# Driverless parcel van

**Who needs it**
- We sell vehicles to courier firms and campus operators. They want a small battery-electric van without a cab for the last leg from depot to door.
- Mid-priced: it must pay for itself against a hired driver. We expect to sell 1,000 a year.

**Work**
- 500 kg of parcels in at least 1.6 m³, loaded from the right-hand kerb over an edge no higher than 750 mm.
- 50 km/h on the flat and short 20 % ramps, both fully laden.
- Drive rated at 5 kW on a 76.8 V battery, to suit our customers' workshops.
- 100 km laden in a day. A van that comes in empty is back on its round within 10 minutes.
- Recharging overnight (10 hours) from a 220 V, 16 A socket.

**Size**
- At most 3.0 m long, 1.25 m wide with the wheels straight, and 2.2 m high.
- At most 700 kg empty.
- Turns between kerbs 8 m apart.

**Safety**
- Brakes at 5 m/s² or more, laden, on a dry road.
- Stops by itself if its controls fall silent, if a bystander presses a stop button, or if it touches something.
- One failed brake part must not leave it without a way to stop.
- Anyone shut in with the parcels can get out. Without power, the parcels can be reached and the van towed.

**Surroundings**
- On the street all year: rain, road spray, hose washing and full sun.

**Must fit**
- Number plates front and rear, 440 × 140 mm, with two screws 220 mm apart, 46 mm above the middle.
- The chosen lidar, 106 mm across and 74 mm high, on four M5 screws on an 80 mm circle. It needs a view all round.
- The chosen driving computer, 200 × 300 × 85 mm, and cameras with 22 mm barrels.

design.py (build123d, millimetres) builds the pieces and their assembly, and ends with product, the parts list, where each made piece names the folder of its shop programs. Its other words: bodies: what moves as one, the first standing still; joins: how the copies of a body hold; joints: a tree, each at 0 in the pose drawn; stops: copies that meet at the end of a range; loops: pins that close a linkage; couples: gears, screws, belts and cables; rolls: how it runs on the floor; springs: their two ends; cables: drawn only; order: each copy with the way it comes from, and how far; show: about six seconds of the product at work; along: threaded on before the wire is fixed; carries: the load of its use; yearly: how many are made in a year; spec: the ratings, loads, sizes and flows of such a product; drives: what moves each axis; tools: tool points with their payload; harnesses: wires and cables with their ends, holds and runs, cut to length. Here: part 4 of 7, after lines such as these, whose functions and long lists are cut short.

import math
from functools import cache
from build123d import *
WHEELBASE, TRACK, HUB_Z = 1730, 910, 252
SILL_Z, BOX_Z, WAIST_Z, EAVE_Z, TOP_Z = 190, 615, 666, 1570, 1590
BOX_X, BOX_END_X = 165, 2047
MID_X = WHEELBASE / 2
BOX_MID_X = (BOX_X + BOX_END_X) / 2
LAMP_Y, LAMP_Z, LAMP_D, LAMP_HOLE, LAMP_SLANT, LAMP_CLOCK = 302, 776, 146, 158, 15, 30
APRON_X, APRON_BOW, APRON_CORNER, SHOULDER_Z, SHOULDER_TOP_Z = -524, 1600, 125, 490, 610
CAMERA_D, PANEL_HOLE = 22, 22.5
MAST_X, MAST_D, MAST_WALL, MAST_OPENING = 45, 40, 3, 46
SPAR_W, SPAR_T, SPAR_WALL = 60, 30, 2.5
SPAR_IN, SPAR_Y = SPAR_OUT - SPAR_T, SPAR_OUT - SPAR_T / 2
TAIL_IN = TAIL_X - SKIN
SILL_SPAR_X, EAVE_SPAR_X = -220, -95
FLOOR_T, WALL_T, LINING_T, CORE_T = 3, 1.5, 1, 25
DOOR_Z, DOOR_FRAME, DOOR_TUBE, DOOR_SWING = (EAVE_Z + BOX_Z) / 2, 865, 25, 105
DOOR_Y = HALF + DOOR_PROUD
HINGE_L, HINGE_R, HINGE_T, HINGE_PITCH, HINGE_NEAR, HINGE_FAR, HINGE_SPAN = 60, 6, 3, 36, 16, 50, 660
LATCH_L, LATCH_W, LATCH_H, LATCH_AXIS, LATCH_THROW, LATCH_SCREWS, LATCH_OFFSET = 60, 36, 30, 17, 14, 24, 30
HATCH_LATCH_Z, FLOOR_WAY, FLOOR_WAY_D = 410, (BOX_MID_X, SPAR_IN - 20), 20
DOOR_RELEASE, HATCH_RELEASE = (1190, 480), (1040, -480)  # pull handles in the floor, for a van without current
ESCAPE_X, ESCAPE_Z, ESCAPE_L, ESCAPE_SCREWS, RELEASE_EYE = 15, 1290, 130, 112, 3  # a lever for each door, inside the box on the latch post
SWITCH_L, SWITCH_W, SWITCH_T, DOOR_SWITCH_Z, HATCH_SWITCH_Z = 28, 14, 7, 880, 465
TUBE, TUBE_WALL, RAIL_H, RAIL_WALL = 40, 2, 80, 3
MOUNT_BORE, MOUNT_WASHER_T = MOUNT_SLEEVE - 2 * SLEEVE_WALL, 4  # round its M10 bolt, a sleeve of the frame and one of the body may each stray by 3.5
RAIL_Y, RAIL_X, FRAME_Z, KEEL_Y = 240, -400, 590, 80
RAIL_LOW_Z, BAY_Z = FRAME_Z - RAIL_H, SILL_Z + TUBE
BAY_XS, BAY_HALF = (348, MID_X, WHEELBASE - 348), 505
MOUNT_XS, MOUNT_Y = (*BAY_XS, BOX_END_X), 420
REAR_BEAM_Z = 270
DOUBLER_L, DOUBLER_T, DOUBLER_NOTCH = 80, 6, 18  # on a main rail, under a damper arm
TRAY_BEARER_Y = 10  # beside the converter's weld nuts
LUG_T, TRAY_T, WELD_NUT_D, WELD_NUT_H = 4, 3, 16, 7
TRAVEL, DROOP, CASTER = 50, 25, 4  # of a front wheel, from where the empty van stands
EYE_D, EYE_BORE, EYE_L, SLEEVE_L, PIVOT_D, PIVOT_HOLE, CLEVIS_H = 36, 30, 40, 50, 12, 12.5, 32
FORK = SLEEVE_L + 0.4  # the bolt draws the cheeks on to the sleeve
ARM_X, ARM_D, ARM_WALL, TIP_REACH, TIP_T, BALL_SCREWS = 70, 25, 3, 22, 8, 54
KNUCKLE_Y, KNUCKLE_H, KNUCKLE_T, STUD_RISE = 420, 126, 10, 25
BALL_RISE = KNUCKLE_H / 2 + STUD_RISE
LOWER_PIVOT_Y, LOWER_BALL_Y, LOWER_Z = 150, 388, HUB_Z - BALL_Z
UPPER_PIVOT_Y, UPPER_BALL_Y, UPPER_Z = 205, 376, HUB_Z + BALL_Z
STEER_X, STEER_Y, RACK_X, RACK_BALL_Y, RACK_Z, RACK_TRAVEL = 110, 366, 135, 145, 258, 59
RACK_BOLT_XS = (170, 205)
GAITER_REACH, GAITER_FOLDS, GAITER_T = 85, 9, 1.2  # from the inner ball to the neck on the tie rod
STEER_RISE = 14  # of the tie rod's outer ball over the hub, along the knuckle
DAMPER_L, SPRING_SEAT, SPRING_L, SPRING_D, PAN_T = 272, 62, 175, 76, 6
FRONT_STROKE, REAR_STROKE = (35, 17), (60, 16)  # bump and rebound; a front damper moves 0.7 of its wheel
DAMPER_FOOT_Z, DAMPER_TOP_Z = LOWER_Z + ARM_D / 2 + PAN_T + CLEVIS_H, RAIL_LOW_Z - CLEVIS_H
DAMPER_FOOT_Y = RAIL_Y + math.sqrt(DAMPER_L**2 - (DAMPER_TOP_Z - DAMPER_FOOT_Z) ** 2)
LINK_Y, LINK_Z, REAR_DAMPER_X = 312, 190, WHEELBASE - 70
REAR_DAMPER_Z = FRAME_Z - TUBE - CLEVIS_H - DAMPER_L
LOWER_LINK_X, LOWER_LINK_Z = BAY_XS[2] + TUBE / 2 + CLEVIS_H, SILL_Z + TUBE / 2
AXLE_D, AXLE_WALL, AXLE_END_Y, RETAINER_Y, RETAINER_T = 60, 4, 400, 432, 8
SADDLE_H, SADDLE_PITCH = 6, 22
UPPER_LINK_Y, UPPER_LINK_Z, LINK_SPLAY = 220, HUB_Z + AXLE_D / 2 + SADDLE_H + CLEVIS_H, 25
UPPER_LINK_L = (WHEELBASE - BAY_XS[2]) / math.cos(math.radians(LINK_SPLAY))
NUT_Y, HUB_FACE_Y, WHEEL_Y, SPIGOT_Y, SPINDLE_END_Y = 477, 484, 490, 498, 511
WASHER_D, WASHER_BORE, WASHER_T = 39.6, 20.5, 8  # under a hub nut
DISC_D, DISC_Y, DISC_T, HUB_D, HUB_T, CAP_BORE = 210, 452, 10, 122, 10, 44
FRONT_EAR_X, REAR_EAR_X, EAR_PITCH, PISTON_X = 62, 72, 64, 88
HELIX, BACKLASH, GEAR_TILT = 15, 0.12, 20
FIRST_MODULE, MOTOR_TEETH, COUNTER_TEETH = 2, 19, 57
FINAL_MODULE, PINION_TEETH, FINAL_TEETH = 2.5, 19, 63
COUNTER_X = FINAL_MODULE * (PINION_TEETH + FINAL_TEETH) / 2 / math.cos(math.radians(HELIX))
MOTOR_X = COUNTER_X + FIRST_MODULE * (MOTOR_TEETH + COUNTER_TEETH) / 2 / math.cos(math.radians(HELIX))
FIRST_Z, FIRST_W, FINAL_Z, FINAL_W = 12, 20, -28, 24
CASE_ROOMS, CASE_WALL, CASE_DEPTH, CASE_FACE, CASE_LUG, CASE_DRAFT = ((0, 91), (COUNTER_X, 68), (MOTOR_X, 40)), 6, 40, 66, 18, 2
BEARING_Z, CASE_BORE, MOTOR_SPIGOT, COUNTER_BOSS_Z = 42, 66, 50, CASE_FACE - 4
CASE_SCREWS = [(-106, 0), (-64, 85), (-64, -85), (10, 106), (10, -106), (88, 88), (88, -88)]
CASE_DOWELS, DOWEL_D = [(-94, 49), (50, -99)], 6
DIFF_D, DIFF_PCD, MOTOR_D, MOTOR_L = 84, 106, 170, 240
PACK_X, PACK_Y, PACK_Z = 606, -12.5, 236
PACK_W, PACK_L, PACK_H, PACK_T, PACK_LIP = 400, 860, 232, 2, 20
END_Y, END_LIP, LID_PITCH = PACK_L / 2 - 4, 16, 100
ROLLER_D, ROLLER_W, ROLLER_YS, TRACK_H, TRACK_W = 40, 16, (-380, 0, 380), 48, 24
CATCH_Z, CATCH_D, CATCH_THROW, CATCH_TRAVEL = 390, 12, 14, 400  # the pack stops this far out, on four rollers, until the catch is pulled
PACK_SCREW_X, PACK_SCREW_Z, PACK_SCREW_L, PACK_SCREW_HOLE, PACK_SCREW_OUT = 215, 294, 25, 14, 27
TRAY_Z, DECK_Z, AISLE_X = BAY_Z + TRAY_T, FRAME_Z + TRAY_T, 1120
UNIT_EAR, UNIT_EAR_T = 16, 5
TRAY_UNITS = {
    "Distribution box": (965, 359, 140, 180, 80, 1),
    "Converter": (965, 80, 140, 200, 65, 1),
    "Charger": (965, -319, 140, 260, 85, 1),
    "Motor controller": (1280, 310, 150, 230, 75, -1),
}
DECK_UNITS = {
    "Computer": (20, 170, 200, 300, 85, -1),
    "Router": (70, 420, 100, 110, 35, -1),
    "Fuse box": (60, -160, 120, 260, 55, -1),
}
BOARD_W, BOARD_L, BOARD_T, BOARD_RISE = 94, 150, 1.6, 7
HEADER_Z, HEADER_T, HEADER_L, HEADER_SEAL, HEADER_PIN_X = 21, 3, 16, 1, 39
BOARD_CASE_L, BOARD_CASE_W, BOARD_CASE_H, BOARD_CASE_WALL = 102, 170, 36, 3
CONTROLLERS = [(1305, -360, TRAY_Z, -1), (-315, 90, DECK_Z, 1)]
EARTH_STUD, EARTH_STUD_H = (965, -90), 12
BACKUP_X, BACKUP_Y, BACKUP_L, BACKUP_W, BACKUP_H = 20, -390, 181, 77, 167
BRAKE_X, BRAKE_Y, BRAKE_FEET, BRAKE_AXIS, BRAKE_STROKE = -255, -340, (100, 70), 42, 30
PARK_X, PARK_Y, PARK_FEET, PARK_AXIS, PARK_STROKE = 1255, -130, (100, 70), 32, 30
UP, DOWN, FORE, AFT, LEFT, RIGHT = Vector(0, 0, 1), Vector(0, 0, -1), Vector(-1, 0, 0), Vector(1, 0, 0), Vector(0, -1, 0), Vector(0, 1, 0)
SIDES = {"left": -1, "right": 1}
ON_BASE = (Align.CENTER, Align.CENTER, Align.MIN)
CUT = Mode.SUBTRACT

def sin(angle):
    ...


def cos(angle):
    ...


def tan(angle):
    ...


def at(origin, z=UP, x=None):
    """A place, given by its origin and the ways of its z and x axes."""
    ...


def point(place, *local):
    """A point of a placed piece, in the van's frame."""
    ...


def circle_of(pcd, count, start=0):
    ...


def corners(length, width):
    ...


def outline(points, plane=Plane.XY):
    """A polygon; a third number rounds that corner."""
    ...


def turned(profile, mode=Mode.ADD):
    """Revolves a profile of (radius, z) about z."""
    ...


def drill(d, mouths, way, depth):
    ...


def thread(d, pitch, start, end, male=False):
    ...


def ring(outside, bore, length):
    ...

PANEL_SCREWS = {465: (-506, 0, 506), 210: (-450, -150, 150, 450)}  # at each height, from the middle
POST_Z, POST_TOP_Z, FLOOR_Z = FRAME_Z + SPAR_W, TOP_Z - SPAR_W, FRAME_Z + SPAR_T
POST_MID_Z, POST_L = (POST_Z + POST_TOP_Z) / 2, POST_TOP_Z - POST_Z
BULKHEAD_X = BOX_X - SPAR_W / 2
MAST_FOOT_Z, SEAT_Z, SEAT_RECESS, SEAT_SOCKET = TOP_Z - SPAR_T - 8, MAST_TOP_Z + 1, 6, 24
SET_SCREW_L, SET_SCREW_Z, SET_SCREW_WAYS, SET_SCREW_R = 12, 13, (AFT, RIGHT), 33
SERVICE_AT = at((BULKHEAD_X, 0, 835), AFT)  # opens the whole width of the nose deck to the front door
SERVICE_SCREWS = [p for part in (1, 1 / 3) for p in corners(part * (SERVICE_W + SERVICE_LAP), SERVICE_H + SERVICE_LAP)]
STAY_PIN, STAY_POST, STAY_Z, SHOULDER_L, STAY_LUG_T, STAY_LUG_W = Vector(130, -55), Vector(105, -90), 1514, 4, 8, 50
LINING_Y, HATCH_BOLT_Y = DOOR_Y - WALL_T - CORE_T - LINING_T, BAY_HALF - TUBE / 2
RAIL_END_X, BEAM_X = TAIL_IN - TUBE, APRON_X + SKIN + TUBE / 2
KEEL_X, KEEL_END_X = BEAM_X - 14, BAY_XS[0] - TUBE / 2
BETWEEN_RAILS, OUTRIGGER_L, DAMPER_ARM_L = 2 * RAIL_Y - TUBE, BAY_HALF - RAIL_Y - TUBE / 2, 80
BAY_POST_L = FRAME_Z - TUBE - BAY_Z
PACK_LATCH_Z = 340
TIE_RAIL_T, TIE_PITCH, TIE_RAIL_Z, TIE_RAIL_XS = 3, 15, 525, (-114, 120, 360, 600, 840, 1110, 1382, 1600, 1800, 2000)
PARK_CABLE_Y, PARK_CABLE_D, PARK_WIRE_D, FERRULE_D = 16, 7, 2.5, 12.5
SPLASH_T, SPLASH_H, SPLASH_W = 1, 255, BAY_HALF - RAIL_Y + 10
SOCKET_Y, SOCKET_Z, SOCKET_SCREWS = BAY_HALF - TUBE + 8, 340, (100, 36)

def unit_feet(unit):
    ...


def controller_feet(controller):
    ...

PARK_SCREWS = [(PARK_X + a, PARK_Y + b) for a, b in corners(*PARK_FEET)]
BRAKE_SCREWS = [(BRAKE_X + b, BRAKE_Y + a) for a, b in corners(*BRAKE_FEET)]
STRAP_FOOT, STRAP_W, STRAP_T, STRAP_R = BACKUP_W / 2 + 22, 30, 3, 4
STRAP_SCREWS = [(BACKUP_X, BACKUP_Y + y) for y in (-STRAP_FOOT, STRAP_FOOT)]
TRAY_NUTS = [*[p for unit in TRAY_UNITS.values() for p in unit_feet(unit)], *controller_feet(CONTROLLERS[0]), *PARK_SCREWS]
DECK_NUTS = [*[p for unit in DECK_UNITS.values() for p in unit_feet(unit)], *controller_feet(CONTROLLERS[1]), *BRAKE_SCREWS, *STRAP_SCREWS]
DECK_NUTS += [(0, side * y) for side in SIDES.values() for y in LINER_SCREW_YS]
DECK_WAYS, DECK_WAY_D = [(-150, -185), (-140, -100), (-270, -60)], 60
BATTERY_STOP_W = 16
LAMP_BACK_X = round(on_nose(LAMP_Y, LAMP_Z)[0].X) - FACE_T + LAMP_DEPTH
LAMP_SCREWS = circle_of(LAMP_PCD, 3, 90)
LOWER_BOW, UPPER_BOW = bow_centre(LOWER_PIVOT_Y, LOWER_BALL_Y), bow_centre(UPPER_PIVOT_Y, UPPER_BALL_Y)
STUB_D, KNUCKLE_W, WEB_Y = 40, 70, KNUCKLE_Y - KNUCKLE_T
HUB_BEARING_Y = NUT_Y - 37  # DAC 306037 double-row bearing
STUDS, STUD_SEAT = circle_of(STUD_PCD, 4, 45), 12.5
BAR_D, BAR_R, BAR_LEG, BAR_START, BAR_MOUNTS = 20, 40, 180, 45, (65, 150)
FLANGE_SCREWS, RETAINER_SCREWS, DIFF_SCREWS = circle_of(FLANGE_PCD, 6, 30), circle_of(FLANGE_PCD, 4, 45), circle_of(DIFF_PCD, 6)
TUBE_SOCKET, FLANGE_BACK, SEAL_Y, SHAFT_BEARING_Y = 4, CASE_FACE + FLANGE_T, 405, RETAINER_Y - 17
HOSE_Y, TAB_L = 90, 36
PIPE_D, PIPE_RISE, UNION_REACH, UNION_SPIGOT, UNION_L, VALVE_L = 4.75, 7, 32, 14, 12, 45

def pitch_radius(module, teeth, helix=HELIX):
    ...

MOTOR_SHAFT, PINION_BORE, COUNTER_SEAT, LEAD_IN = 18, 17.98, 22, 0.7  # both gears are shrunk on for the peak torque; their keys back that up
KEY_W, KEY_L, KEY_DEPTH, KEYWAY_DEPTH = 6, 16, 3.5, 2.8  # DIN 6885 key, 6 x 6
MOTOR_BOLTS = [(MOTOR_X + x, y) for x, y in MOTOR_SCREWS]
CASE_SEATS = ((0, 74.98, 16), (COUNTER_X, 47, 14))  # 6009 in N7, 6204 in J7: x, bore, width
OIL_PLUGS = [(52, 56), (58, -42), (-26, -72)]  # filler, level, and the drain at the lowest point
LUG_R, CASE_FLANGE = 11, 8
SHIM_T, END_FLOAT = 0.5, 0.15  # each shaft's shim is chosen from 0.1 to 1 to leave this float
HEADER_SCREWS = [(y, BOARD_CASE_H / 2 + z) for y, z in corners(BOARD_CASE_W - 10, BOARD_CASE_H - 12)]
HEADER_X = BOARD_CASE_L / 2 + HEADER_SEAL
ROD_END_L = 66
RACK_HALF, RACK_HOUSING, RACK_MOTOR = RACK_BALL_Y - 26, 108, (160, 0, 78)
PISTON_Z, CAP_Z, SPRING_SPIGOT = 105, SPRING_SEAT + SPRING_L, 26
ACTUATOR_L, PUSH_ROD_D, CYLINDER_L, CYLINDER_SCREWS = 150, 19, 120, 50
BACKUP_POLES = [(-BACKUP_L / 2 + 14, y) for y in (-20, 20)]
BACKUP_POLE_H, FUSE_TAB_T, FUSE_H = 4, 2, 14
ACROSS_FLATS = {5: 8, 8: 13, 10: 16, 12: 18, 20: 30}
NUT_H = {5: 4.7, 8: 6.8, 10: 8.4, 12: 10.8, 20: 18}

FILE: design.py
def hexagon(across, height, z=0, mode=Mode.ADD):
    extrude(outline(circle_of(across / cos(30), 6), Plane.XY.offset(z)), height, mode=mode)


def shank(d, length):
    return [(d / 2, 0), (d / 2, 0.6 - length), (d / 2 - 0.6, -length), (0, -length)]


@cache
def make_bolt(d, length):
    with BuildPart() as bolt:
        hexagon(ACROSS_FLATS[d], {8: 5.3, 10: 6.4, 12: 7.5}[d])
        turned([(0, 0), *shank(d, length)])
    return bolt.part


@cache
def make_screw(d, length):
    head, key = {5: (8.5, 4), 8: (13, 6), 10: (16, 8)}[d]
    with BuildPart() as screw:
        turned([(0, d), (head / 2 - d / 10, d), (head / 2, 0.9 * d), (head / 2, 0), *shank(d, length)])
        hexagon(key, d, 0.45 * d, CUT)
    return screw.part


@cache
def make_tapping_screw(length):
    with BuildPart() as screw:
        turned([(0, 4), (3, 4), (4.55, 2.3), (4.55, 0), (2.4, 0), (2.4, 3.8 - length), (0.5, -length), (0, -length)])
        with Locations((0, 0, 4)):
            Box(4.8, 1, 4, mode=CUT)
            Box(1, 4.8, 4, mode=CUT)
    return screw.part


@cache
def make_nut(d, locking=True, thin=False):
    with BuildPart() as nut:
        hexagon(ACROSS_FLATS[d], d / 2 if thin else NUT_H[d])
        if locking:
            turned([(0, NUT_H[d]), (0.47 * ACROSS_FLATS[d], NUT_H[d]), (0.4 * ACROSS_FLATS[d], NUT_H[d] + 0.3 * d), (0, NUT_H[d] + 0.3 * d)])
        drill(d, [(0, 0, 0)], UP, 2 * d)
    return nut.part


WELD_NUT_THREAD = [thread(5, 0.8, (0, 0, 0), (0, 0, WELD_NUT_H))]


@cache
def make_weld_nut(floor):
    with BuildPart() as nut:
        Cylinder(WELD_NUT_D / 2, 1, align=ON_BASE)
        Cylinder(4.5, WELD_NUT_H + floor, align=ON_BASE)
        drill(5, [(0, 0, 0)], UP, WELD_NUT_H)
    return nut.part


def boss_thread(length):
    return [thread(5, 0.8, (0, 0, length), (0, 0, 0))]


@cache
def make_weld_boss(length):
    return ring(12, 5, length)


@cache
def make_panel_screw():
    """The rubber face of its washer presses the panel to the boss and gives sideways as the panel grows."""
    with BuildPart() as screw:
        turned([(0, 4.75), (2.5, 4.75), (4.75, 2), (7, 2), (7, 0), *shank(5, 12)])
        hexagon(3, 2, 2.75, CUT)
    return screw.part


@cache
def make_panel_nut():
    with BuildPart() as nut:
        hexagon(30, 6)
        drill(CAMERA_D, [(0, 0, 0)], UP, 6)
    return nut.part


@cache
def make_set_screw():
    with BuildPart() as screw:
        turned([(0, 0), (3, 0), (3, 1 - SET_SCREW_L), (2, -SET_SCREW_L), (0, -SET_SCREW_L)])
        with BuildSketch():
            RegularPolygon(1.5, 6, major_radius=False)
        extrude(amount=-3.5, mode=CUT)
    return screw.part


@cache
def make_washer():
    return ring(28, 10.5, MOUNT_WASHER_T)


@cache
def make_shim(bore, outside):
    return ring(outside - 0.1, bore, SHIM_T)


@cache
def make_dowel():
    with BuildPart() as dowel:
        Cylinder(DOWEL_D / 2, 2 * CASE_FLANGE, align=ON_BASE)
        chamfer(dowel.edges().filter_by(GeomType.CIRCLE), 0.6)
    return dowel.part


# ---- Where every copy stands, what it moves with and how it is joined, in the order of assembly

PLACES, BODIES, JOINS, ORDER = {}, {"frame": []}, [], []
JOINTS, LOOPS, COUPLES, SPRINGS, STOPS, DRIVES = [], [], [], [], [], []


def copy_of(name, place, body="frame"):
    PLACES.setdefault(name, []).append(place)
    BODIES.setdefault(body, []).append(f"{name}-{len(PLACES[name])}")
    return BODIES[body][-1]


def join(copy, others, how):
    JOINS.extend([copy, other, how] for other in ([others] if isinstance(others, str) else others))


def joint(name, kind, on, moves, centre, axis, **more):
    JOINTS.append({"name": name, "type": kind, "on": on, "moves": moves, "at": list(centre), "axis": list(Vector(axis).normalized()), **more})


def way_of(place, *local):
    """A direction of a placed piece, in the van's frame; its z if none is given."""
    return point(place, *(local or (0, 0, 1))) - place.position


class Bench:
    """A sub-assembly that is built aside; without a name, the van itself."""

    def __init__(self, name=None, body="frame"):
        self.name, self.body, self.steps = name, body, [] if name else ORDER

    def step(self, copies, way=None, travel=None, **more):
        move = {} if way is None else {"path": [list(leg) for leg in way]} if travel is None else {"from": list(way), "travel": travel}
        self.steps.append({"put": copies, **move, **more})

    def put(self, name, place, way=None, travel=None, body=None, **joins):
        """One copy, coming from that way; each keyword is a join, such as weld=[copies]."""
        copy = copy_of(name, place, body or self.body)
        self.step([copy], way, travel)
        for how, others in joins.items():
            join(copy, others, how)
        return copy

    def unit(self, parts, place, way=None, travel=None):
        """The parts of one bought unit, as {name: body}."""
        copies = [copy_of(name, place, body) for name, body in parts.items()]
        self.step(copies, way, travel)
        return copies

    def fasten(self, name, spots, way, travel, body=None):
        """Screws or nuts that bear on spots and come from that way. A machine screw without a lock nut goes in with threadlocker."""
        copies = [copy_of(name, at(spot, way), body or self.body) for spot in spots]
        self.step(copies, way, travel)
        return copies

    def gun(self, name, place, on):
        """A bead of polyurethane, laid where it stays."""
        copy = copy_of(name, place, self.body)
        self.step([copy], in_place="poured")
        join(copy, on, "glue")
        return copy

    def weld_nuts(self, name, sheet, spots, way):
        for nut in self.fasten(name, spots, way, 20):
            join(nut, sheet, "weld")

    def fit(self, other, way=None, travel=None, **more):
        ORDER.append({"group": other.name, "steps": other.steps})
        self.step(["@" + other.name], way, travel, **more)

    def bush(self, eye, centre, axis, eye_body, bolt_body):
        rubber, _ = self.unit({"Bush": eye_body, "Bush sleeve": bolt_body}, at(centre, axis), axis, FORK)
        join(rubber, eye, "press")

    def pivot_bolt(self, centre, head_way, body, nut_way=None):
        """With a nut_way the nut is held to the fork from that side, and the bolt is turned into it."""
        reach = head_way * (FORK / 2 + LUG_T)
        if nut_way:
            self.put("Lock nut M12", at(Vector(centre) - reach, -head_way), nut_way, 60, body)
        self.fasten("Bolt M12x80", [Vector(centre) + reach], head_way, 130 if nut_way else 82, body)
        if not nut_way:
            self.fasten("Lock nut M12", [Vector(centre) - reach], -head_way, 23, body)

    def bearing(self, name, place, way, shaft_body, housing_body, travel=60):
        return self.unit({f"{name} inner": shaft_body, f"{name} outer": housing_body}, place, way, travel)

    def sliding_bolt(self, name, pieces, place, throw, *onward, **more):
        """A sprung bolt in its case, which draws back along -x."""
        parts = self.unit(dict(zip(pieces, ("frame", name))), place, [way_of(place) * 35, *onward])
        for y in (-LATCH_SCREWS / 2, LATCH_SCREWS / 2):
            self.put("Tapping screw", place * Pos(0, y, UNIT_EAR_T), [way_of(place) * 45, *onward])
        joint(name, "slide", "frame", name, point(place, 0, 0, LATCH_AXIS), way_of(place, -1, 0, 0), range=[0, throw], **more)
        return parts

    def latch(self, name, place, *onward):
        parts = self.sliding_bolt(name, ("Latch", "Latch bolt"), place, LATCH_THROW, *onward)
        # 10 W motor, spur stage and lead screw, 25 % in all; a door's seal takes up to 130 N of it
        DRIVES.append({"joint": name, "by": parts, "rated": 250, "peak": 400, "speed": 10})


VAN = Bench()
HELD = {}  # copies that later steps and the looms are fastened to


def upper_link_ends(side):
    rear = Vector(WHEELBASE, side * UPPER_LINK_Y, UPPER_LINK_Z)
    along = Vector(cos(LINK_SPLAY), side * sin(LINK_SPLAY))
    return rear - along * UPPER_LINK_L, rear, UP.cross(along) * side


def unions_at(side):
    """Where the front and the rear brake hose begin; z points along the hose."""
    return (at((-ARM_X - FORK / 2 - LUG_T - UNION_REACH, side * 190, 455), DOWN),
        at((TIE_RAIL_XS[6] + 7, side * HOSE_Y, TIE_RAIL_Z - UNION_REACH), AFT, UP))


def weld_frame():
    jig, top_z, low_z, outer_y = Bench("frame"), FRAME_Z - TUBE / 2, SILL_Z + TUBE / 2, BAY_HALF - TUBE / 2
    rails = {-1: jig.put("Main rail", Pos((RAIL_X + RAIL_END_X) / 2, -RAIL_Y, FRAME_Z - RAIL_H / 2))}
    members = {x: jig.put("Cross member", at((x, 0, top_z), x=RIGHT), UP, 60, weld=rails[-1]) for x in (RAIL_X + TUBE / 2, *MOUNT_XS, REAR_DAMPER_X)}
    rails[1] = jig.put("Main rail", Pos((RAIL_X + RAIL_END_X) / 2, RAIL_Y, FRAME_Z - RAIL_H / 2), RIGHT, 60, weld=members.values())
    posts = {x: [] for x in BAY_XS}
    for side, rail in rails.items():
        out = RIGHT * side
        for x in MOUNT_XS:
            arm = jig.put("Outrigger", at((x, side * (BAY_HALF - OUTRIGGER_L / 2), top_z), x=out), out, 60, weld=rail)
            jig.put("Mount sleeve", Pos(x, side * MOUNT_Y, FRAME_Z - TUBE), UP, 50, weld=arm)
            if x in BAY_XS:
                name = "Bay latch post" if (x, side) == (MID_X, -1) else "Bay post"
                posts[x].append(jig.put("Rail post", at((x, side * RAIL_Y, (BAY_Z + RAIL_LOW_Z) / 2), AFT, UP), DOWN, 60, weld=rail))
                posts[x].append(jig.put(name, at((x, side * outer_y, BAY_Z + BAY_POST_L / 2), AFT, UP), DOWN, 60, weld=arm))
        doubler = jig.put("Rail doubler", at((REAR_DAMPER_X, side * (RAIL_Y + TUBE / 2), RAIL_LOW_Z), out, FORE * side), out, 60, weld=rail)
        arm = jig.put("Damper arm", at((REAR_DAMPER_X, side * (RAIL_Y + DOUBLER_T + (TUBE + DAMPER_ARM_L) / 2), top_z), x=out), out, 60, weld=doubler)
        jig.put("Clevis", at((REAR_DAMPER_X, side * LINK_Y, REAR_DAMPER_Z + DAMPER_L), DOWN, out), DOWN, 60, weld=arm)
        jig.put("Clevis", at((0, side * RAIL_Y, DAMPER_TOP_Z), DOWN), DOWN, 60, weld=rail)
    for x in TIE_RAIL_XS:
        jig.put("Tie rail", Pos(x, 0, TIE_RAIL_Z), DOWN, 40, weld=rails.values())
    link_member = jig.put("Cross member", at((BAY_XS[2], 0, UPPER_LINK_Z + CLEVIS_H + TUBE / 2), x=RIGHT), AFT, 60, weld=posts[BAY_XS[2]][::2])
    bay = [jig.put("Bay member", at((x, 0, low_z), x=RIGHT), DOWN, 60, weld=posts[x]) for x in BAY_XS]
    sills = [[jig.put("Bay sill", at(((BAY_XS[k] + BAY_XS[k + 1]) / 2, side * outer_y, low_z), x=FORE * side), DOWN, 60, weld=bay[k : k + 2]) for side in rails] for k in (0, 1)]
    bearer = jig.put("Tray bearer", Pos((MID_X + BAY_XS[2]) / 2, TRAY_BEARER_Y, low_z), DOWN, 60, weld=bay[1:])
    for side in rails:
        front, _, axis = upper_link_ends(side)
        jig.put("Clevis", at(front, DOWN, axis), DOWN, 40, weld=link_member)
        jig.put("Clevis", at((LOWER_LINK_X, side * LINK_Y, LOWER_LINK_Z), AFT), AFT, 60, weld=bay[2])
        track = jig.put("Pack track", at((PACK_X + side * (PACK_W / 2 + ROLLER_W + 5 + TRAY_T), 0, BAY_Z), x=FORE * side), UP, 60, weld=sills[0])
        jig.put("Track stop", at((PACK_X + side * PACK_SCREW_X, PACK_Y - END_Y + LUG_T, PACK_SCREW_Z), RIGHT, FORE), UP, 40, weld=track)
    bracket = jig.put("Socket bracket", Pos(PACK_X, SOCKET_Y, BAY_Z), UP, 60, weld=sills[0][1])
    jig.weld_nuts("Weld nut", bracket, [(PACK_X + x, SOCKET_Y + TRAY_T, SOCKET_Z + z) for x, z in corners(*SOCKET_SCREWS)], RIGHT)
    jig.put("Cable bracket", Pos(BAY_XS[2] + TUBE / 2, PARK_Y, TRAY_Z + PARK_AXIS), AFT, 40, weld=bay[2])
    wall_z = TRAY_Z + SPLASH_H / 2
    jig.put("Front splash wall", at((BAY_XS[0] + TUBE / 2, 0, wall_z), AFT, RIGHT), [AFT * 5, LEFT * 1050], weld=posts[BAY_XS[0]])
    for side, pair in zip(rails, (posts[BAY_XS[2]][:2], posts[BAY_XS[2]][2:])):
        jig.put("Rear splash wall", at((BAY_XS[2] - TUBE / 2, side * (BAY_HALF - 5 - SPLASH_W / 2), wall_z), FORE, RIGHT), FORE, 60, weld=pair)
    plates = [jig.put("Pivot plate", Pos(end * (ARM_X + face * (FORK + LUG_T) / 2), 0, 0), DOWN, 100, weld=rails.values()) for face in (-1, 1) for end in (-1, 1)]
    for side in rails:
        for place, seat in zip(unions_at(side), (plates[2], "Tie rail-7")):
            jig.put("Hose bracket", place, way_of(place, -1, 0, 0), 30, weld=seat)
    keels = [jig.put("Keel rail", Pos((KEEL_X + KEEL_END_X) / 2, side * KEEL_Y, low_z), FORE, 450, weld=[bay[0], *plates]) for side in rails]
    for side, keel in zip(rails, keels):
        for x in RACK_BOLT_XS:
            jig.put("Rack sleeve", Pos(x, side * KEEL_Y, SILL_Z), DOWN, 50, weld=keel)
        for x, pair in ((-ARM_X, plates[::2]), (ARM_X, plates[1::2])):
            jig.put("Lower pivot box", at((x, 0, 0), x=AFT * side), DOWN, 60, weld=[keel, *pair])
            jig.put("Upper pivot web", at((x, 0, 0), x=AFT * side), [DOWN * 60, RIGHT * side * 400], weld=[rails[side], *pair])
    beams = [jig.put("Front beam", Pos(APRON_X + APRON_BOW, 0, BAY_Z + TUBE / 2), UP, 60, weld=keels)]
    stays = [jig.put("Front beam post", at((BEAM_X + 4, side * KEEL_Y, (BAY_Z + SHOULDER_Z) / 2), AFT, UP), UP, 60, weld=beams) for side in rails]
    beams.append(jig.put("Front beam", Pos(APRON_X + APRON_BOW, 0, SHOULDER_Z - TUBE / 2), UP, 60, weld=stays))
    stays = [jig.put("Rear beam post", at((RAIL_END_X + TUBE / 2, side * RAIL_Y, (FRAME_Z + REAR_BEAM_Z + TUBE / 2) / 2), AFT, UP), AFT, 60, weld=rail) for side,
        rail in rails.items()]
    stays.append(jig.put("Rear beam", at((RAIL_END_X + TUBE / 2, 0, REAR_BEAM_Z), x=RIGHT), DOWN, 60, weld=stays))
    feet = {}
    for side in rails:
        front = jig.put("Front skirt stay", at((0, 0, BAY_Z + TUBE / 2), UP * side), DOWN, 60, weld=beams[0])
        rear = jig.put("Rear skirt stay", at((RAIL_END_X + 7, 0, REAR_BEAM_Z + TUBE / 2), x=AFT * side), UP, 60, weld=stays[-1])
        feet[side] = [front, *[posts[x][2 + side] for x in BAY_XS[::2]], rear]
    for name, (z, xs), seats in zip(("Long weld boss", "Weld boss"), PANEL_SCREWS.items(), ([posts[x][3] for x in BAY_XS], [sills[k // 2][1] for k in range(4)])):
        for x, seat in zip(xs, seats):
            jig.put(name, at((MID_X + x, BAY_HALF, z), RIGHT), RIGHT, 20, weld=seat)
    jig.put("Weld boss", HORN_AT * Pos(0, 0, -12), AFT, 20, weld="Front beam post-1")
    for name, z, seats, nuts in (("Power tray", BAY_Z, [*sills[1], bearer], TRAY_NUTS), ("Nose deck", FRAME_Z, rails.values(), DECK_NUTS)):
        bench = Bench(name.lower())
        bench.weld_nuts("Weld nut", bench.put(name, Pos(0, 0, z), weld=seats), [(x, y, z) for x, y in nuts], DOWN)
        jig.fit(bench, [UP * 20, LEFT * 1050])
    for side in rails:
        jig.put("Lamp bracket", Pos(LAMP_BACK_X, side * LAMP_Y, DECK_Z), UP, 60, weld="Nose deck-1")
        jig.put("Battery stop", Pos(BACKUP_X + side * (BACKUP_L + BATTERY_STOP_W + 1) / 2, BACKUP_Y, DECK_Z), UP, 20, weld="Nose deck-1")
    jig.put("Earth stud", Pos(*EARTH_STUD, TRAY_Z), UP, 20, weld="Power tray-1")
    HELD.update(members=members, feet=feet, beams=beams, tail=stays)
    VAN.fit(jig)


def coil_over(name, end, stroke, foot, top, axis, carrier, kind):
    """A damper with its spring between the frame and a carrier."""
    place, rod_body = at(foot, top - foot, axis), f"{name} rod"
    bench, along = Bench(name, name), way_of(place)
    tube, rod = copy_of(f"{end} damper", place, name), copy_of(f"{end} damper rod", place, rod_body)
    stop = copy_of(f"{end} bump stop", place * Pos(0, 0, CAP_Z), rod_body)
    bench.step([tube, rod, stop])
    coil = bench.put(f"{end} spring", place * Pos(0, 0, SPRING_SEAT), along, 230, "frame")
    bench.put("Spring cap", place * Pos(0, 0, CAP_Z), along, 30, rod_body)
    eye = bench.put("Damper eye", place, along, 30, rod_body)
    bench.bush(tube, foot, axis, name, carrier)
    bench.bush(eye, top, axis, rod_body, "frame")
    joint(f"{name} foot", kind, carrier, name, foot, axis, range=[-20, 20] if kind == "hinge" else BUSH_RANGE)
    joint(f"{name} stroke", "slide", name, rod_body, foot, along, range=[-stroke[0], stroke[1]])
    LOOPS.append({"between": [rod_body, "frame"], "at": list(top), "axis": list(axis), **({"type": "ball"} if kind == "ball" else {})})
    SPRINGS.append({"copy": coil, "from": [name, list(point(place, 0, 0, SPRING_SEAT))], "to": [rod_body, list(point(place, 0, 0, CAP_Z))]})
    return bench


BUSH_RANGE = {"tilt": [-6, 6], "lean": [-6, 6], "turn": [-14, 14]}


KINGPIN = Pos(0, 0, HUB_Z) * Rot(0, CASTER, 0)


def wishbone_on(name, piece, side, pivot_y, ball, stud_way, knuckle):
    bench, out, z = Bench(name, name), RIGHT * side, ball.Z
    tube = bench.put(piece, at((0, side * pivot_y, z), x=AFT * side))
    eyes = {x: bench.put("Bush eye", at((x, side * pivot_y, z), AFT), -out, 40, weld=tube) for x in (-ARM_X, ARM_X)}
    bench.put("Wishbone tip", at((0, ball.Y, z), -stud_way * side, FORE * stud_way.Z), out, 60, weld=tube)
    if stud_way == UP:
        pan = bench.put("Spring pan", at((0, side * (pivot_y + LOWER_BOW), z + ARM_D / 2), x=AFT * side), UP, 40, weld=tube)
        bench.put("Clevis", Pos(0, side * DAMPER_FOOT_Y, DAMPER_FOOT_Z), UP, 40, weld=pan)
    for x, eye in eyes.items():
        bench.bush(eye, (x, side * pivot_y, z), AFT * (x / ARM_X), name, "frame")
    bench.step([copy_of("Ball joint", at(ball, stud_way), name), copy_of("Ball stud", at(ball, way_of(KINGPIN, *stud_way)), knuckle)], -stud_way, 60)
    bench.fasten("Screw M8x20", [ball + AFT * x + stud_way * TIP_T / 2 for x in (-BALL_SCREWS / 2, BALL_SCREWS / 2)], stud_way, 30)
    return bench


def studded_hub(name, piece, spindle):
    bench = Bench(f"{name} hub", name)
    hub = bench.put(piece, spindle)
    for stud in bench.fasten("Wheel stud", [point(spindle, x, y, HUB_FACE_Y - HUB_T) for x, y in STUDS], -way_of(spindle), 45):
        join(stud, hub, "press")
    return bench, hub


def spindle_of(x, side):
    """A wheel's axis: z is the distance from the van's middle."""
    return at((x, 0, HUB_Z), RIGHT * side) * Rot(0, 0, -8)


def front_corner(hand, side):
    knuckle, wheel, lower, upper = (f"{hand} {part}" for part in ("knuckle", "front wheel", "lower wishbone", "upper wishbone"))
    bench, out, spindle = Bench(f"{hand} front corner", knuckle), RIGHT * side, spindle_of(0, side)
    web = bench.put("Knuckle", KINGPIN * at((0, 0, 0), x=AFT * side))
    # Stub axle to knuckle: low-hydrogen MAG weld, solid wire ER80S-D2 (H5), fillets all round, leg 5 at the head and 7 outboard.
    # Preheat both to 250 C, 300 at most between runs; hold 2 h at 250 C after the last weld, and cool under cover to 80 C.
    # Then at once temper the weldment, steering arm and all, 2 h at 570 C in nitrogen.
    # Magnetic-particle test of each after 48 h; 380 HV10 at most beside the bead, on one section a furnace load.
    stub = bench.put("Stub axle", spindle, -out, 110, weld=web)
    bench.put(f"{hand.title()} steering arm", KINGPIN * Pos(0, 0, STEER_RISE - STUD_RISE), -out, 60, weld=web)
    low, high = point(KINGPIN, 0, side * LOWER_BALL_Y, -BALL_RISE), point(KINGPIN, 0, side * UPPER_BALL_Y, BALL_RISE)
    for name, piece, pivot_y, ball, way in ((lower, "Lower wishbone", LOWER_PIVOT_Y, low, UP), (upper, "Upper wishbone", UPPER_PIVOT_Y, high, DOWN)):
        stud = way_of(KINGPIN, *way)
        bench.fit(wishbone_on(name, piece, side, pivot_y, ball, way, knuckle), -stud, 80)
        bench.fasten("Lock nut M12", [ball + stud * (STUD_RISE + KNUCKLE_T)], stud, 20)
    hub_bench, hub = studded_hub(wheel, "Front hub", spindle)
    _, race = hub_bench.bearing("Hub bearing", spindle * Pos(0, 0, HUB_BEARING_Y), -out, knuckle, wheel)
    join(race, hub, "press")
    hub_bench.put("Hub circlip", spindle * Pos(0, 0, HUB_BEARING_Y - 2), -out, 20, snap=hub)
    bench.fit(hub_bench, out, 90)
    bench.fasten("Washer M20", [point(spindle, 0, 0, NUT_Y)], out, 50)
    bench.fasten("Hub nut", [point(spindle, 0, 0, NUT_Y + WASHER_T)], out, 50)
    bench.put("Hub cap", spindle * Pos(0, 0, SPIGOT_Y), out, 40, wheel, snap=hub)
    bench.put("Brake disc", spindle, out, 90, wheel)
    bench.put("Front caliper", KINGPIN * at((0, 0, 0), out, FORE), way_of(KINGPIN, *FORE), 80)
    bench.fasten("Screw M10x20", [point(KINGPIN, -FRONT_EAR_X, side * WEB_Y, z) for z in (-EAR_PITCH / 2, EAR_PITCH / 2)], -out, 30)
    foot, top = Vector(0, side * DAMPER_FOOT_Y, DAMPER_FOOT_Z), Vector(0, side * RAIL_Y, DAMPER_TOP_Z)
    bench.fit(coil_over(f"{hand} front damper", "Front", FRONT_STROKE, foot, top, AFT, lower, "hinge"), (top - foot).normalized(), 200)
    bench.pivot_bolt(foot, AFT, lower)
    VAN.fit(bench, out, 450)
    for y, z in ((LOWER_PIVOT_Y, LOWER_Z), (UPPER_PIVOT_Y, UPPER_Z)):
        for way in (FORE, AFT):
            VAN.pivot_bolt(Vector(0, side * y, z) + way * ARM_X, way, "frame")
    VAN.pivot_bolt(top, FORE, "frame")
    swing = [round(math.degrees(math.asin(rise / (LOWER_BALL_Y - LOWER_PIVOT_Y)))) for rise in (-DROOP, TRAVEL)]
    joint(f"{hand} front suspension", "hinge", "frame", lower, (0, side * LOWER_PIVOT_Y, LOWER_Z), AFT * side, range=swing)
    joint(upper, "hinge", "frame", upper, (0, side * UPPER_PIVOT_Y, UPPER_Z), AFT * side, range=[-18, 18])
    joint(f"{hand} steering pivot", "ball", lower, knuckle, low, high - low, range={"tilt": [-20, 20], "lean": [-20, 20], "turn": [-45, 45]})
    LOOPS.append({"between": [upper, knuckle], "type": "ball", "at": list(high), "axis": list(UP)})
    joint(wheel, "hinge", knuckle, wheel, point(spindle, 0, 0, TRACK / 2), LEFT)

def steering():
    bench, centre = Bench("steering"), Pos(RACK_X, 0, RACK_Z)
    unit = bench.unit({"Steering gear": "frame", "Steering rack": "rack"}, centre)
    joint("steering", "slide", "frame", "rack", centre.position, RIGHT, range=[-RACK_TRAVEL, RACK_TRAVEL])
    # 400 W motor, 18 : 1 worm, pinion of 8 mm pitch radius
    DRIVES.append({"joint": "steering", "by": unit, "rated": 3500, "peak": 5500, "speed": 55})
    for hand, side in SIDES.items():
        inner, outer, rod = Vector(RACK_X, side * RACK_BALL_Y, RACK_Z), point(KINGPIN, STEER_X, side * STEER_Y, STEER_RISE), f"{hand} tie rod"
        along = (outer - inner).normalized()
        bench.step([copy_of("Tie rod socket", at(inner, RIGHT * side), "rack"), copy_of("Tie rod", at(inner, along), rod)], RIGHT * side, 40)
        gaiter = bench.put("Rack gaiter", at(inner, RIGHT * side, along), along, 260, press=unit[0])
        bench.put("Gaiter clamp", at((RACK_X, side * (RACK_HOUSING - 8.5), RACK_Z), RIGHT * side), clamp=gaiter)
        bench.steps[-1]["in_place"] = "wound"
        # The bellows stretch and fold with the rack's stroke.
        SPRINGS.append({"copy": gaiter, "from": ["frame", [RACK_X, side * RACK_HOUSING, RACK_Z]], "to": [rod, list(inner + along * GAITER_REACH)]})
        bench.put("Jam nut", at(outer - along * ROD_END_L, -along), along, 50, rod)
        housing, stud = at(outer, DOWN + along * along.Z, -along), at(outer, -way_of(KINGPIN))
        bench.step([copy_of("Rod end", housing, rod), copy_of("Rod end stud", stud, f"{hand} knuckle")], along, 50)
        joint(rod, "ball", "rack", rod, inner, along, range={"tilt": [-22, 22], "lean": [-22, 22], "turn": [-10, 10]})
        LOOPS.append({"between": [rod, f"{hand} knuckle"], "type": "ball", "at": list(outer), "axis": list(UP)})
    VAN.fit(bench, [way_of(KINGPIN) * 32, AFT * 18, LEFT * 1000])
    bolts = [Vector(x, y, SILL_Z) for x in RACK_BOLT_XS for y in (-KEEL_Y, KEEL_Y)]
    VAN.fasten("Bolt M8x65", bolts, DOWN, 70)
    VAN.fasten("Lock nut M8", [p + UP * (TUBE + 10) for p in bolts], UP, 20)
    for hand, side in SIDES.items():
        VAN.fasten("Lock nut M12", [point(KINGPIN, STEER_X, side * STEER_Y, STEER_RISE - STUD_RISE - KNUCKLE_T)], -way_of(KINGPIN), 25, f"{hand} knuckle")


GEARS = at((WHEELBASE, 0, HUB_Z), RIGHT, (cos(GEAR_TILT), 0, sin(GEAR_TILT)))
COUNTER, MOTOR_AT = GEARS * Pos(COUNTER_X, 0, 0), GEARS * Pos(MOTOR_X, 0, 0)


def meshing(module, teeth, place):
    """A left-handed gear is screwed into mesh."""
    return {"lead": -2 * math.pi * pitch_radius(module, teeth) / tan(HELIX), "at": list(place.position)}


def gear_train(axle):
    """Differential, countershaft and motor in the split case. With odd numbers of teeth a gap faces each tooth."""
    diff = Bench("differential", "differential")
    cage = copy_of("Differential", GEARS, "differential")
    suns = [copy_of("Side gear", spindle_of(WHEELBASE, side), f"{hand} rear wheel") for hand, side in SIDES.items()]
    diff.step([cage, *suns])
    final = diff.put("Final gear", GEARS, LEFT, 70)
    diff.fasten("Screw M8x35", [point(GEARS, x, y, FINAL_Z) for x, y in DIFF_SCREWS], LEFT, 40)
    counter = Bench("countershaft", "countershaft")
    shaft = counter.put("Countershaft", COUNTER)
    counter.put("Key", COUNTER * Pos(COUNTER_SEAT / 2 - KEY_DEPTH, 0, 0), way_of(GEARS, 1, 0, 0), 20)
    wheel = counter.put("Counter gear", COUNTER, RIGHT, 60, press=shaft)
    counter.put("Gear spacer", COUNTER * Pos(0, 0, FIRST_Z + FIRST_W), RIGHT, 40)

    def press_bearing(bench, name, place, out, body, seat):
        inner, outer = bench.bearing(name, at(place.position + out * BEARING_Z, out), out, body, "rear axle", 30)
        join(inner, seat, "press")
        return outer

    races = [press_bearing(diff, "Differential bearing", GEARS, out, "differential", cage) for out in (LEFT, RIGHT)]
    for out in (RIGHT, LEFT):
        press_bearing(counter, "Counter bearing", COUNTER, out, "countershaft", shaft)
    motor = Bench("motor", "rotor")
    stator, rotor = motor.unit({"Traction motor": "rear axle", "Motor rotor": "rotor"}, MOTOR_AT)
    motor.put("Key", MOTOR_AT * Pos(MOTOR_SHAFT / 2 - KEY_DEPTH, 0, 0), way_of(GEARS, 1, 0, 0), 20)
    pinion = motor.put("Motor pinion", MOTOR_AT, LEFT, 40, press=rotor)
    case = axle.put("Gear case", GEARS)
    for dowel in axle.fasten("Dowel", [point(GEARS, x, y, CASE_FLANGE) for x, y in CASE_DOWELS], LEFT, 30):
        join(dowel, case, "press")
    # Neither shaft can pass the other once it has its bearings, so the two are lowered into the case in mesh.
    shafts = Bench("gear shafts")
    shafts.fit(diff)
    shafts.fit(counter, way_of(GEARS, 1, 0, 0), 60)
    axle.fit(shafts, LEFT, 130)
    cover = GEARS * Rot(180, 0, 0)
    join(case, races[1], "press")
    for name, (x, _, width) in zip(("Differential shim", "Counter shim"), CASE_SEATS):
        axle.put(name, cover * Pos(x, 0, BEARING_Z + width + END_FLOAT), LEFT, 20)
    axle.put("Gear case cover", cover, LEFT, 80, press=races[0])  # on anaerobic flange sealant
    axle.fasten("Screw M8x35", [point(cover, x, y, CASE_LUG) for x, y in CASE_SCREWS], LEFT, 60)
    axle.fit(motor, RIGHT, 70, **meshing(FIRST_MODULE, MOTOR_TEETH, MOTOR_AT))
    axle.fasten("Screw M8x100", [point(cover, x, y, CASE_LUG) for x, y in MOTOR_BOLTS], LEFT, 110)
    for name, (x, y) in zip(("Breather", "Oil plug", "Oil plug"), OIL_PLUGS):
        axle.fasten(name, [point(cover, x, y, CASE_DEPTH + CASE_WALL + 2)], LEFT, 30)
    joint("final drive", "hinge", "rear axle", "differential", GEARS.position, LEFT)
    joint("countershaft", "hinge", "rear axle", "countershaft", COUNTER.position, LEFT)
    joint("motor rotor", "hinge", "rear axle", "rotor", point(MOTOR_AT, 0, 0, CASE_FACE + MOTOR_L / 2), LEFT)
    COUPLES.append({"follows": "countershaft", "drive": "final drive", "ratio": -FINAL_TEETH / PINION_TEETH, "between": [shaft, final]})
    COUPLES.append({"follows": "motor rotor", "drive": "countershaft", "ratio": -COUNTER_TEETH / MOTOR_TEETH, "between": [pinion, wheel]})
    COUPLES.extend({"follows": f"{hand} rear wheel", "drive": "final drive", "ratio": 1, "between": [sun, cage], "unit": True} for hand, sun in zip(SIDES, suns))
    # 28 N m rated, 70 N m peak and 6,000 rpm at the motor; 9.95 : 1 at 95%. A 20% grade asks 575 N m of the laden van.
    DRIVES.append({"joint": "final drive", "by": [stator, rotor], "rated": 265, "peak": 660, "speed": 3600})


def axle_tube(hand, side):
    bench, out = Bench(f"{hand} axle tube", "rear axle"), RIGHT * side
    place = at((WHEELBASE, 0, HUB_Z), out)
    tube = bench.put("Axle tube", place * Pos(0, 0, FLANGE_BACK - TUBE_SOCKET))
    for face in (-1, 1):
        bench.put("Axle bracket", Pos(WHEELBASE, side * (LINK_Y + face * (FORK + LUG_T) / 2), HUB_Z), out, 140, weld=tube)
    _, rear, axis = upper_link_ends(side)
    saddles = [bench.put("Link saddle", at((WHEELBASE, rear.Y + y, HUB_Z), LEFT), UP, 40, weld=tube) for y in (-SADDLE_PITCH / 2, SADDLE_PITCH / 2)]
    bench.put("Clevis", at(rear, x=axis), UP, 40, weld=saddles)
    bench.put("Hose tab", at((WHEELBASE, side * (HOSE_Y + 4), HUB_Z + (AXLE_D + TAB_L) / 2), out), UP, 40, weld=tube)
    bench.put("Axle flange", at(place.position, out, way_of(GEARS, 1, 0, 0)), -out, 30, weld=tube)
    end = bench.put("Axle end", place, out, 40, weld=tube)
    bench.put("Axle seal", place * Pos(0, 0, SEAL_Y), out, 40, press=end)
    return bench


def rear_hub(axle, hand, side):
    wheel, out, spindle = f"{hand} rear wheel", RIGHT * side, spindle_of(WHEELBASE, side)
    place, bench = at((WHEELBASE, 0, HUB_Z), out), Bench(f"{hand} half shaft", wheel)
    shaft = bench.put("Half shaft", spindle)
    race, _ = bench.bearing("Axle bearing", place * Pos(0, 0, SHAFT_BEARING_Y), out, wheel, "rear axle", 100)
    join(race, shaft, "press")
    axle.fit(bench, out, 440)
    axle.put("Bearing retainer", place * Pos(0, 0, RETAINER_Y), out, 90)
    axle.fasten("Screw M8x20", [point(place, x, y, RETAINER_Y + RETAINER_T) for x, y in RETAINER_SCREWS], out, 30)
    hub_bench, hub = studded_hub(wheel, "Rear hub", spindle)
    axle.fit(hub_bench, out, 90)
    axle.fasten("Washer M20", [point(place, 0, 0, NUT_Y)], out, 50, wheel)
    axle.fasten("Hub nut", [point(place, 0, 0, NUT_Y + WASHER_T)], out, 50, wheel)
    axle.put("Hub cap", spindle * Pos(0, 0, SPIGOT_Y), out, 40, wheel, snap=hub)
    axle.put("Brake disc", spindle, out, 90, wheel)
    axle.put("Rear caliper", place, AFT, 80)
    axle.fasten("Screw M10x18", [point(place, REAR_EAR_X, y, RETAINER_Y) for y in (-EAR_PITCH / 2, EAR_PITCH / 2)], -out, 50)
    joint(wheel, "hinge", "rear axle", wheel, point(place, 0, 0, TRACK / 2), LEFT)


LINK_WAY = Vector(WHEELBASE - LOWER_LINK_X, 0, LINK_Z - LOWER_LINK_Z).normalized()
BAR_AT = at((LOWER_LINK_X, 0, LOWER_LINK_Z), LINK_WAY.cross(RIGHT), LINK_WAY) * Pos(BAR_START, 0, -(ARM_D + EYE_D) / 2)


def rear_axle():
    """A rigid axle on four links; the splayed upper pair holds it sideways."""
    axle, links = Bench("rear axle", "rear axle"), []
    for hand, side in SIDES.items():
        links.append((f"{hand} lower link", "Lower link", Vector(LOWER_LINK_X, side * LINK_Y, LOWER_LINK_Z), Vector(WHEELBASE, side * LINK_Y, LINK_Z), RIGHT * side, DOWN))
        links.append((f"{hand} upper link", "Upper link", *upper_link_ends(side), UP))
    for name, _, front, rear, axis, _ in links:
        joint(name, "ball", "frame", name, front, axis, range=BUSH_RANGE)
        if name == links[0][0]:
            joint("rear axle", "ball", name, "rear axle", rear, axis, range=BUSH_RANGE)
        else:
            LOOPS.append({"between": [name, "rear axle"], "type": "ball", "at": list(rear), "axis": list(axis)})
    gear_train(axle)
    pivots = []
    for hand, side in SIDES.items():
        axle.fit(axle_tube(hand, side), RIGHT * side, 300)
        for x, y in FLANGE_SCREWS:
            axle.fasten("Screw M8x35", [point(GEARS, x, y, side * FLANGE_BACK)], RIGHT * side, 40)  # with thread sealant
    for name, piece, front, rear, axis, way in links:
        bench, along = Bench(name, name), (rear - front).normalized()
        tube = bench.put(piece, at(front, along, axis))
        eyes = [bench.put("Bush eye", at(centre, axis), along * end, 40, weld=tube) for centre, end in ((front, -1), (rear, 1))]
        for reach in BAR_MOUNTS if way == DOWN else ():
            place = at(point(BAR_AT, reach, front.Y, 0), along)
            eye = bench.put("Bush eye", place, DOWN, 40, weld=tube)
            bench.put("Stabiliser bush", place * Pos(0, 0, -EYE_L / 2), along, 42, press=eye)
        bench.bush(eyes[0], front, axis, name, "frame")
        bench.bush(eyes[1], rear, axis, name, "rear axle")
        axle.fit(bench, way, 60)
        axle.pivot_bolt(rear, -axis, "rear axle")
        pivots.append((front, axis))
    bar = axle.put("Stabiliser bar", BAR_AT, way_of(BAR_AT, -1, 0, 0), 260, "frame")
    SPRINGS.append({"copy": bar, **{end: [f"{hand} lower link", list(point(BAR_AT, BAR_MOUNTS[1], side * LINK_Y, 0))] for end, (hand, side) in zip(("from", "to"), SIDES.items())}})
    for hand, side in SIDES.items():
        foot, out = Vector(REAR_DAMPER_X, side * LINK_Y, REAR_DAMPER_Z), RIGHT * side
        axle.fit(coil_over(f"{hand} rear damper", "Rear", REAR_STROKE, foot, foot + UP * DAMPER_L, out, "rear axle", "ball"), UP, 120)
        axle.pivot_bolt(foot, out, "rear axle")
        pivots.append((foot + UP * DAMPER_L, out))
        rear_hub(axle, hand, side)
    VAN.fit(axle, [DOWN * 50, AFT * 60, DOWN * 350])
    for centre, way in pivots:
        VAN.pivot_bolt(centre, way, "frame", FORE if centre.Z > RAIL_LOW_Z else (AFT - way * way.X).normalized() if way.X else None)


def screw_down(spots, z, screw="Screw M5x14", travel=20):
    VAN.fasten(screw, [(x, y, z) for x, y in spots], UP, travel)


BRAKE_AT, PARK_AT = at((BRAKE_X, BRAKE_Y, DECK_Z), x=RIGHT), Pos(PARK_X, PARK_Y, TRAY_Z)
CYLINDER_AT = BRAKE_AT * Pos(ACTUATOR_L / 2, 0, BRAKE_AXIS)
SOCKET_AT = at((PACK_X, SOCKET_Y, SOCKET_Z), LEFT)
FUSE_AT = Pos(BACKUP_X, BACKUP_Y, DECK_Z) * Pos(*BACKUP_POLES[0], BACKUP_H + BACKUP_POLE_H)
CATCH_AT = at((MID_X, TUBE - BAY_HALF, CATCH_Z), RIGHT, FORE)
HORN_AT = at((BEAM_X + 4 + TUBE / 2 + 12, -KEEL_Y, 420), AFT, DOWN)


def ferrule_at(side):
    return at((BAY_XS[2] + TUBE / 2, PARK_Y + side * PARK_CABLE_Y, TRAY_Z + PARK_AXIS), AFT, UP)


def equipment():
    for name, controller in zip(("bay", "nose"), CONTROLLERS):
        x, y, z, facing = controller
        out, card, bench = AFT * facing, Bench(f"{name} board"), Bench(f"{name} controller")
        place = at((x, y, z), x=out)
        board = card.put("Controller board", place * Pos(0, 0, BOARD_RISE))
        card.put("Controller header", place, UP, 30, solder=board)
        case = bench.put("Controller case", place)
        bench.put("Controller end", at(point(place, -BOARD_CASE_L / 2, 0, BOARD_CASE_H / 2), -out), -out, 20, weld=case)
        bench.put("Header gasket", place, out, 20)
        bench.fit(card, out, 110)
        bench.fasten("Tapping screw", [point(place, HEADER_X + HEADER_T, *spot) for spot in HEADER_SCREWS], out, 40)
        VAN.fit(bench, UP, 40)
        screw_down(controller_feet(controller), z + UNIT_EAR_T)
    for units, z in ((TRAY_UNITS, TRAY_Z), (DECK_UNITS, DECK_Z)):
        for name, unit in units.items():
            VAN.put(name, Pos(*unit[:2], z), [UP * 120, AFT * (AISLE_X - unit[0])] if z == TRAY_Z else [UP * 100])
            screw_down(unit_feet(unit), z + UNIT_EAR_T, travel=150)
    for name, pieces, place, height, feet, way, stroke, force in (
        ("service brake", ("Brake actuator", "Brake push rod"), BRAKE_AT, BRAKE_AXIS, BRAKE_SCREWS, 1, BRAKE_STROKE, {"rated": 2000, "peak": 3000, "speed": 150}),
        ("parking brake", ("Parking actuator", "Parking rod"), PARK_AT, PARK_AXIS, PARK_SCREWS, -1, PARK_STROKE, {"rated": 1000, "peak": 1500, "speed": 20, "brake": True}),
    ):
        parts = [copy_of(pieces[0], place), copy_of(pieces[1], place * Pos(0, 0, height), name)]
        VAN.step(parts, [UP * 10, FORE * 60 * (way < 0) + UP * 40])
        screw_down(feet, place.position.Z + UNIT_EAR_T)
        joint(name, "slide", "frame", name, point(place, 0, 0, height), way_of(place, way, 0, 0), range=[0, stroke])
        DRIVES.append({"joint": name, "by": parts, **force})
    VAN.put("Master cylinder", CYLINDER_AT, RIGHT, 30)
    VAN.fasten("Screw M8x20", [point(CYLINDER_AT, 8, y, 0) for y in (-CYLINDER_SCREWS / 2, CYLINDER_SCREWS / 2)], RIGHT, 21)
    for side in SIDES.values():
        for name, place, back, onward in zip(("Hose union", "Brake valve"), unions_at(side), (25, 60), (RIGHT * side, UP)):
            VAN.put(name, place, [way_of(place) * -back, onward * 700])
            VAN.put("Jam nut", place * Pos(0, 0, TRAY_T), [way_of(place) * 40, onward * 700])
    VAN.put("Horn", HORN_AT, AFT, 30)
    VAN.fasten("Screw M5x10", [point(HORN_AT, 0, 0, 2)], AFT, 30)
    VAN.put("Backup battery", Pos(BACKUP_X, BACKUP_Y, DECK_Z), UP, 100)
    VAN.put("Battery strap", Pos(BACKUP_X, BACKUP_Y, DECK_Z), UP, 200)
    screw_down(STRAP_SCREWS, DECK_Z + STRAP_T, "Screw M5x12")
    VAN.put("Pole fuse", FUSE_AT, UP, 30)
    VAN.fasten("Screw M5x10", [point(FUSE_AT, 0, 0, FUSE_TAB_T)], UP, 30)
    VAN.put("Pack socket", SOCKET_AT, LEFT, 40)
    VAN.fasten("Screw M5x14", [point(SOCKET_AT, x, y, UNIT_EAR_T) for x, y in corners(*SOCKET_SCREWS)], LEFT, 40)
    for hand, side in SIDES.items():
        place, adjuster = ferrule_at(side), Bench(f"{hand} cable adjuster")
        adjuster.put("Sheath ferrule", place)
        adjuster.put("Jam nut", place * Pos(0, 0, PAN_T), FORE, 30)
        VAN.fit(adjuster, AFT, 30)
        VAN.put("Jam nut", at(place.position, FORE), [FORE * 14, UP * 50, AFT * 60, UP * 700])
    for spot in DECK_WAYS:
        VAN.put("Deck grommet", Pos(*spot, FRAME_Z), UP, 20, snap="Nose deck-1")
    for hand, side in SIDES.items():
        place = at((LAMP_BACK_X, side * LAMP_Y, LAMP_Z), FORE, LEFT)
        VAN.fasten("Aiming spring", [point(place, x, y, 0) for x, y in LAMP_SCREWS], FORE, 30)
        VAN.put(f"{hand.title()} headlamp", place, FORE, 40)
        VAN.fasten("Aiming screw", [point(place, x, y, -TRAY_T) for x, y in LAMP_SCREWS], AFT, 35)
    VAN.latch("hatch latch", at((MID_X + TUBE / 2, -HATCH_BOLT_Y, HATCH_LATCH_Z), AFT, UP))
    VAN.latch("pack latch", at((MID_X, TUBE - BAY_HALF, PACK_LATCH_Z), RIGHT, FORE), FORE * 200)
    VAN.sliding_bolt("pack catch", ("Pack catch", "Catch bolt"), CATCH_AT, CATCH_THROW, FORE * 200, holds_by="hand")
    VAN.put("Door switch", at((MID_X, -BAY_HALF, HATCH_SWITCH_Z), LEFT, UP), LEFT, 20, glue="Bay latch post-1")


DOOR_XS = {"front": (BOX_X + BOX_MID_X) / 2, "rear": (BOX_MID_X + BOX_END_X) / 2}


def cargo_body():
    jig, spars, posts = Bench("body"), {}, {}
    low, high = FRAME_Z + SPAR_T / 2, TOP_Z - SPAR_T / 2
    spars[-1] = [jig.put("Sill spar", at((0, -SPAR_Y, FRAME_Z + SPAR_W / 2), DOWN))]
    bearers = {BOX_X: "Cross spar", WHEELBASE: "Arch bearer", **dict.fromkeys(MOUNT_XS, "Floor bearer")}
    bearers = [jig.put(name, at((x, 0, low), x=RIGHT), RIGHT, 40, weld=spars[-1]) for x, name in bearers.items()]
    for x, bearer in zip(MOUNT_XS, bearers[2:]):
        for y in (-MOUNT_Y, MOUNT_Y):
            jig.put("Bearer sleeve", Pos(x, y, FRAME_Z), UP, 40, weld=bearer)
    tails = [jig.put("Cross spar", at((TAIL_IN - SPAR_T / 2, 0, FRAME_Z + SPAR_W / 2), AFT), RIGHT, 40, weld=spars[-1])]
    spars[1] = [jig.put("Sill spar", Pos(0, SPAR_Y, FRAME_Z + SPAR_W / 2), RIGHT, 40, weld=bearers + tails)]
    for side, names in ((-1, ["Wall post"] * 4), (1, ["Wall post", "Front hinge post", "Latch post", "Rear hinge post"])):
        posts[side] = [jig.put(name, Pos(x, side * SPAR_Y, POST_MID_Z), UP, 40, weld=spars[side]) for name,
            x in zip(names, (EAVE_SPAR_X + SPAR_W / 2, BOX_X, BOX_MID_X, BOX_END_X))]
        spars[side].append(jig.put("Eave spar", at((0, side * SPAR_Y, TOP_Z - SPAR_W / 2), UP * side), UP, 40, weld=posts[side]))
    eaves = [spars[side][1] for side in spars]
    bows = [jig.put("Cross spar", at((x, 0, high), x=RIGHT), UP, 40, weld=eaves) for x in (BOX_X, BOX_MID_X, *DOOR_XS.values())]
    bows.append(jig.put("Mast spar", at((MAST_X, 0, high), x=RIGHT), UP, 40, weld=eaves))
    jig.put("Mast", Pos(MAST_X, 0, MAST_FOOT_Z), UP, 50, weld=bows[-1])
    for x, way, post in ((BOX_X, AFT, posts[1][1]), (BOX_END_X, FORE, posts[1][3])):
        jig.put("Stay post lug", at((x, DOOR_Y + HINGE_R, STAY_Z + SHOULDER_L + STAY_LUG_T / 2), way.cross(RIGHT), way), LEFT, 40, weld=post)
    tails.append(jig.put("Cross spar", at((TAIL_IN - SPAR_T / 2, 0, TOP_Z - SPAR_W / 2), AFT), UP, 70, weld=eaves))
    for name, way in (("front", FORE), ("rear", AFT)):
        jig.latch(f"{name} door latch", at((BOX_MID_X, SPAR_IN, DOOR_Z + way.X * LATCH_OFFSET), LEFT, way))
        lever = at((BOX_MID_X - way.X * ESCAPE_X, SPAR_IN, ESCAPE_Z), LEFT, DOWN)
        jig.put("Escape lever", lever, LEFT, 35)
        jig.fasten("Tapping screw", [point(lever, x, 0, UNIT_EAR_T) for x in (-ESCAPE_SCREWS / 2, ESCAPE_SCREWS / 2)], LEFT, 45)
        jig.put("Door switch", at((BOX_MID_X + way.X * 19, SPAR_IN, DOOR_SWITCH_Z), LEFT, DOWN), LEFT, 20, glue=posts[1][2])
    floor = jig.put("Floor", Pos(0, 0, FLOOR_Z), [UP * 35, AFT * 2100], glue=bearers)
    jig.put("Floor grommet", Pos(*FLOOR_WAY, FLOOR_Z), UP, 40, snap=floor)
    for spot, way in ((DOOR_RELEASE, DOWN), (HATCH_RELEASE, UP)):
        middle = Vector(*spot, FLOOR_Z + FLOOR_T / 2)
        jig.put("Release handle", at(middle + way * FLOOR_T / 2, way), way, 40)
        jig.fasten("Jam nut", [middle - way * FLOOR_T / 2], -way, 40)
    bulkhead = jig.put("Bulkhead", Pos(BULKHEAD_X, 0, 0), [FORE * 20, UP * 1100], glue=[bearers[0], bows[0]])
    jig.gun("Floor seal", Pos(0, 0, FLOOR_Z + FLOOR_T), [floor, bulkhead, tails[0], spars[-1][0], spars[1][0]])
    for side in spars:
        jig.gun("Bulkhead seal", at((BULKHEAD_X, side * SPAR_IN, POST_MID_Z), UP * side), [bulkhead, posts[side][1]])
    jig.put("Service cover", SERVICE_AT, AFT, 100)
    for x, y in SERVICE_SCREWS:
        jig.put("Tapping screw", SERVICE_AT * Pos(x, y, WALL_T), [AFT * 250, UP * 1100])
    jig.put("Rear wall", Pos(0, 0, DOOR_Z), AFT, 80, glue=[*tails, posts[-1][3], posts[1][3]])
    VAN.fit(jig, UP, 320)
    mounts = [Vector(x, y, FRAME_Z - TUBE) for x in MOUNT_XS for y in (-MOUNT_Y, MOUNT_Y)]
    for name, spots, way, travel in (("Bolt M10x100", [p + UP * (TUBE + SPAR_T + FLOOR_T) for p in mounts], UP, 110), ("Lock nut M10", mounts, DOWN, 30)):
        VAN.fasten("Mount washer", spots, way, 30)
        VAN.fasten(name, [p + way * MOUNT_WASHER_T for p in spots], way, travel)
    HELD.update(spars=spars, posts=posts, tails=tails, bows=bows + eaves)
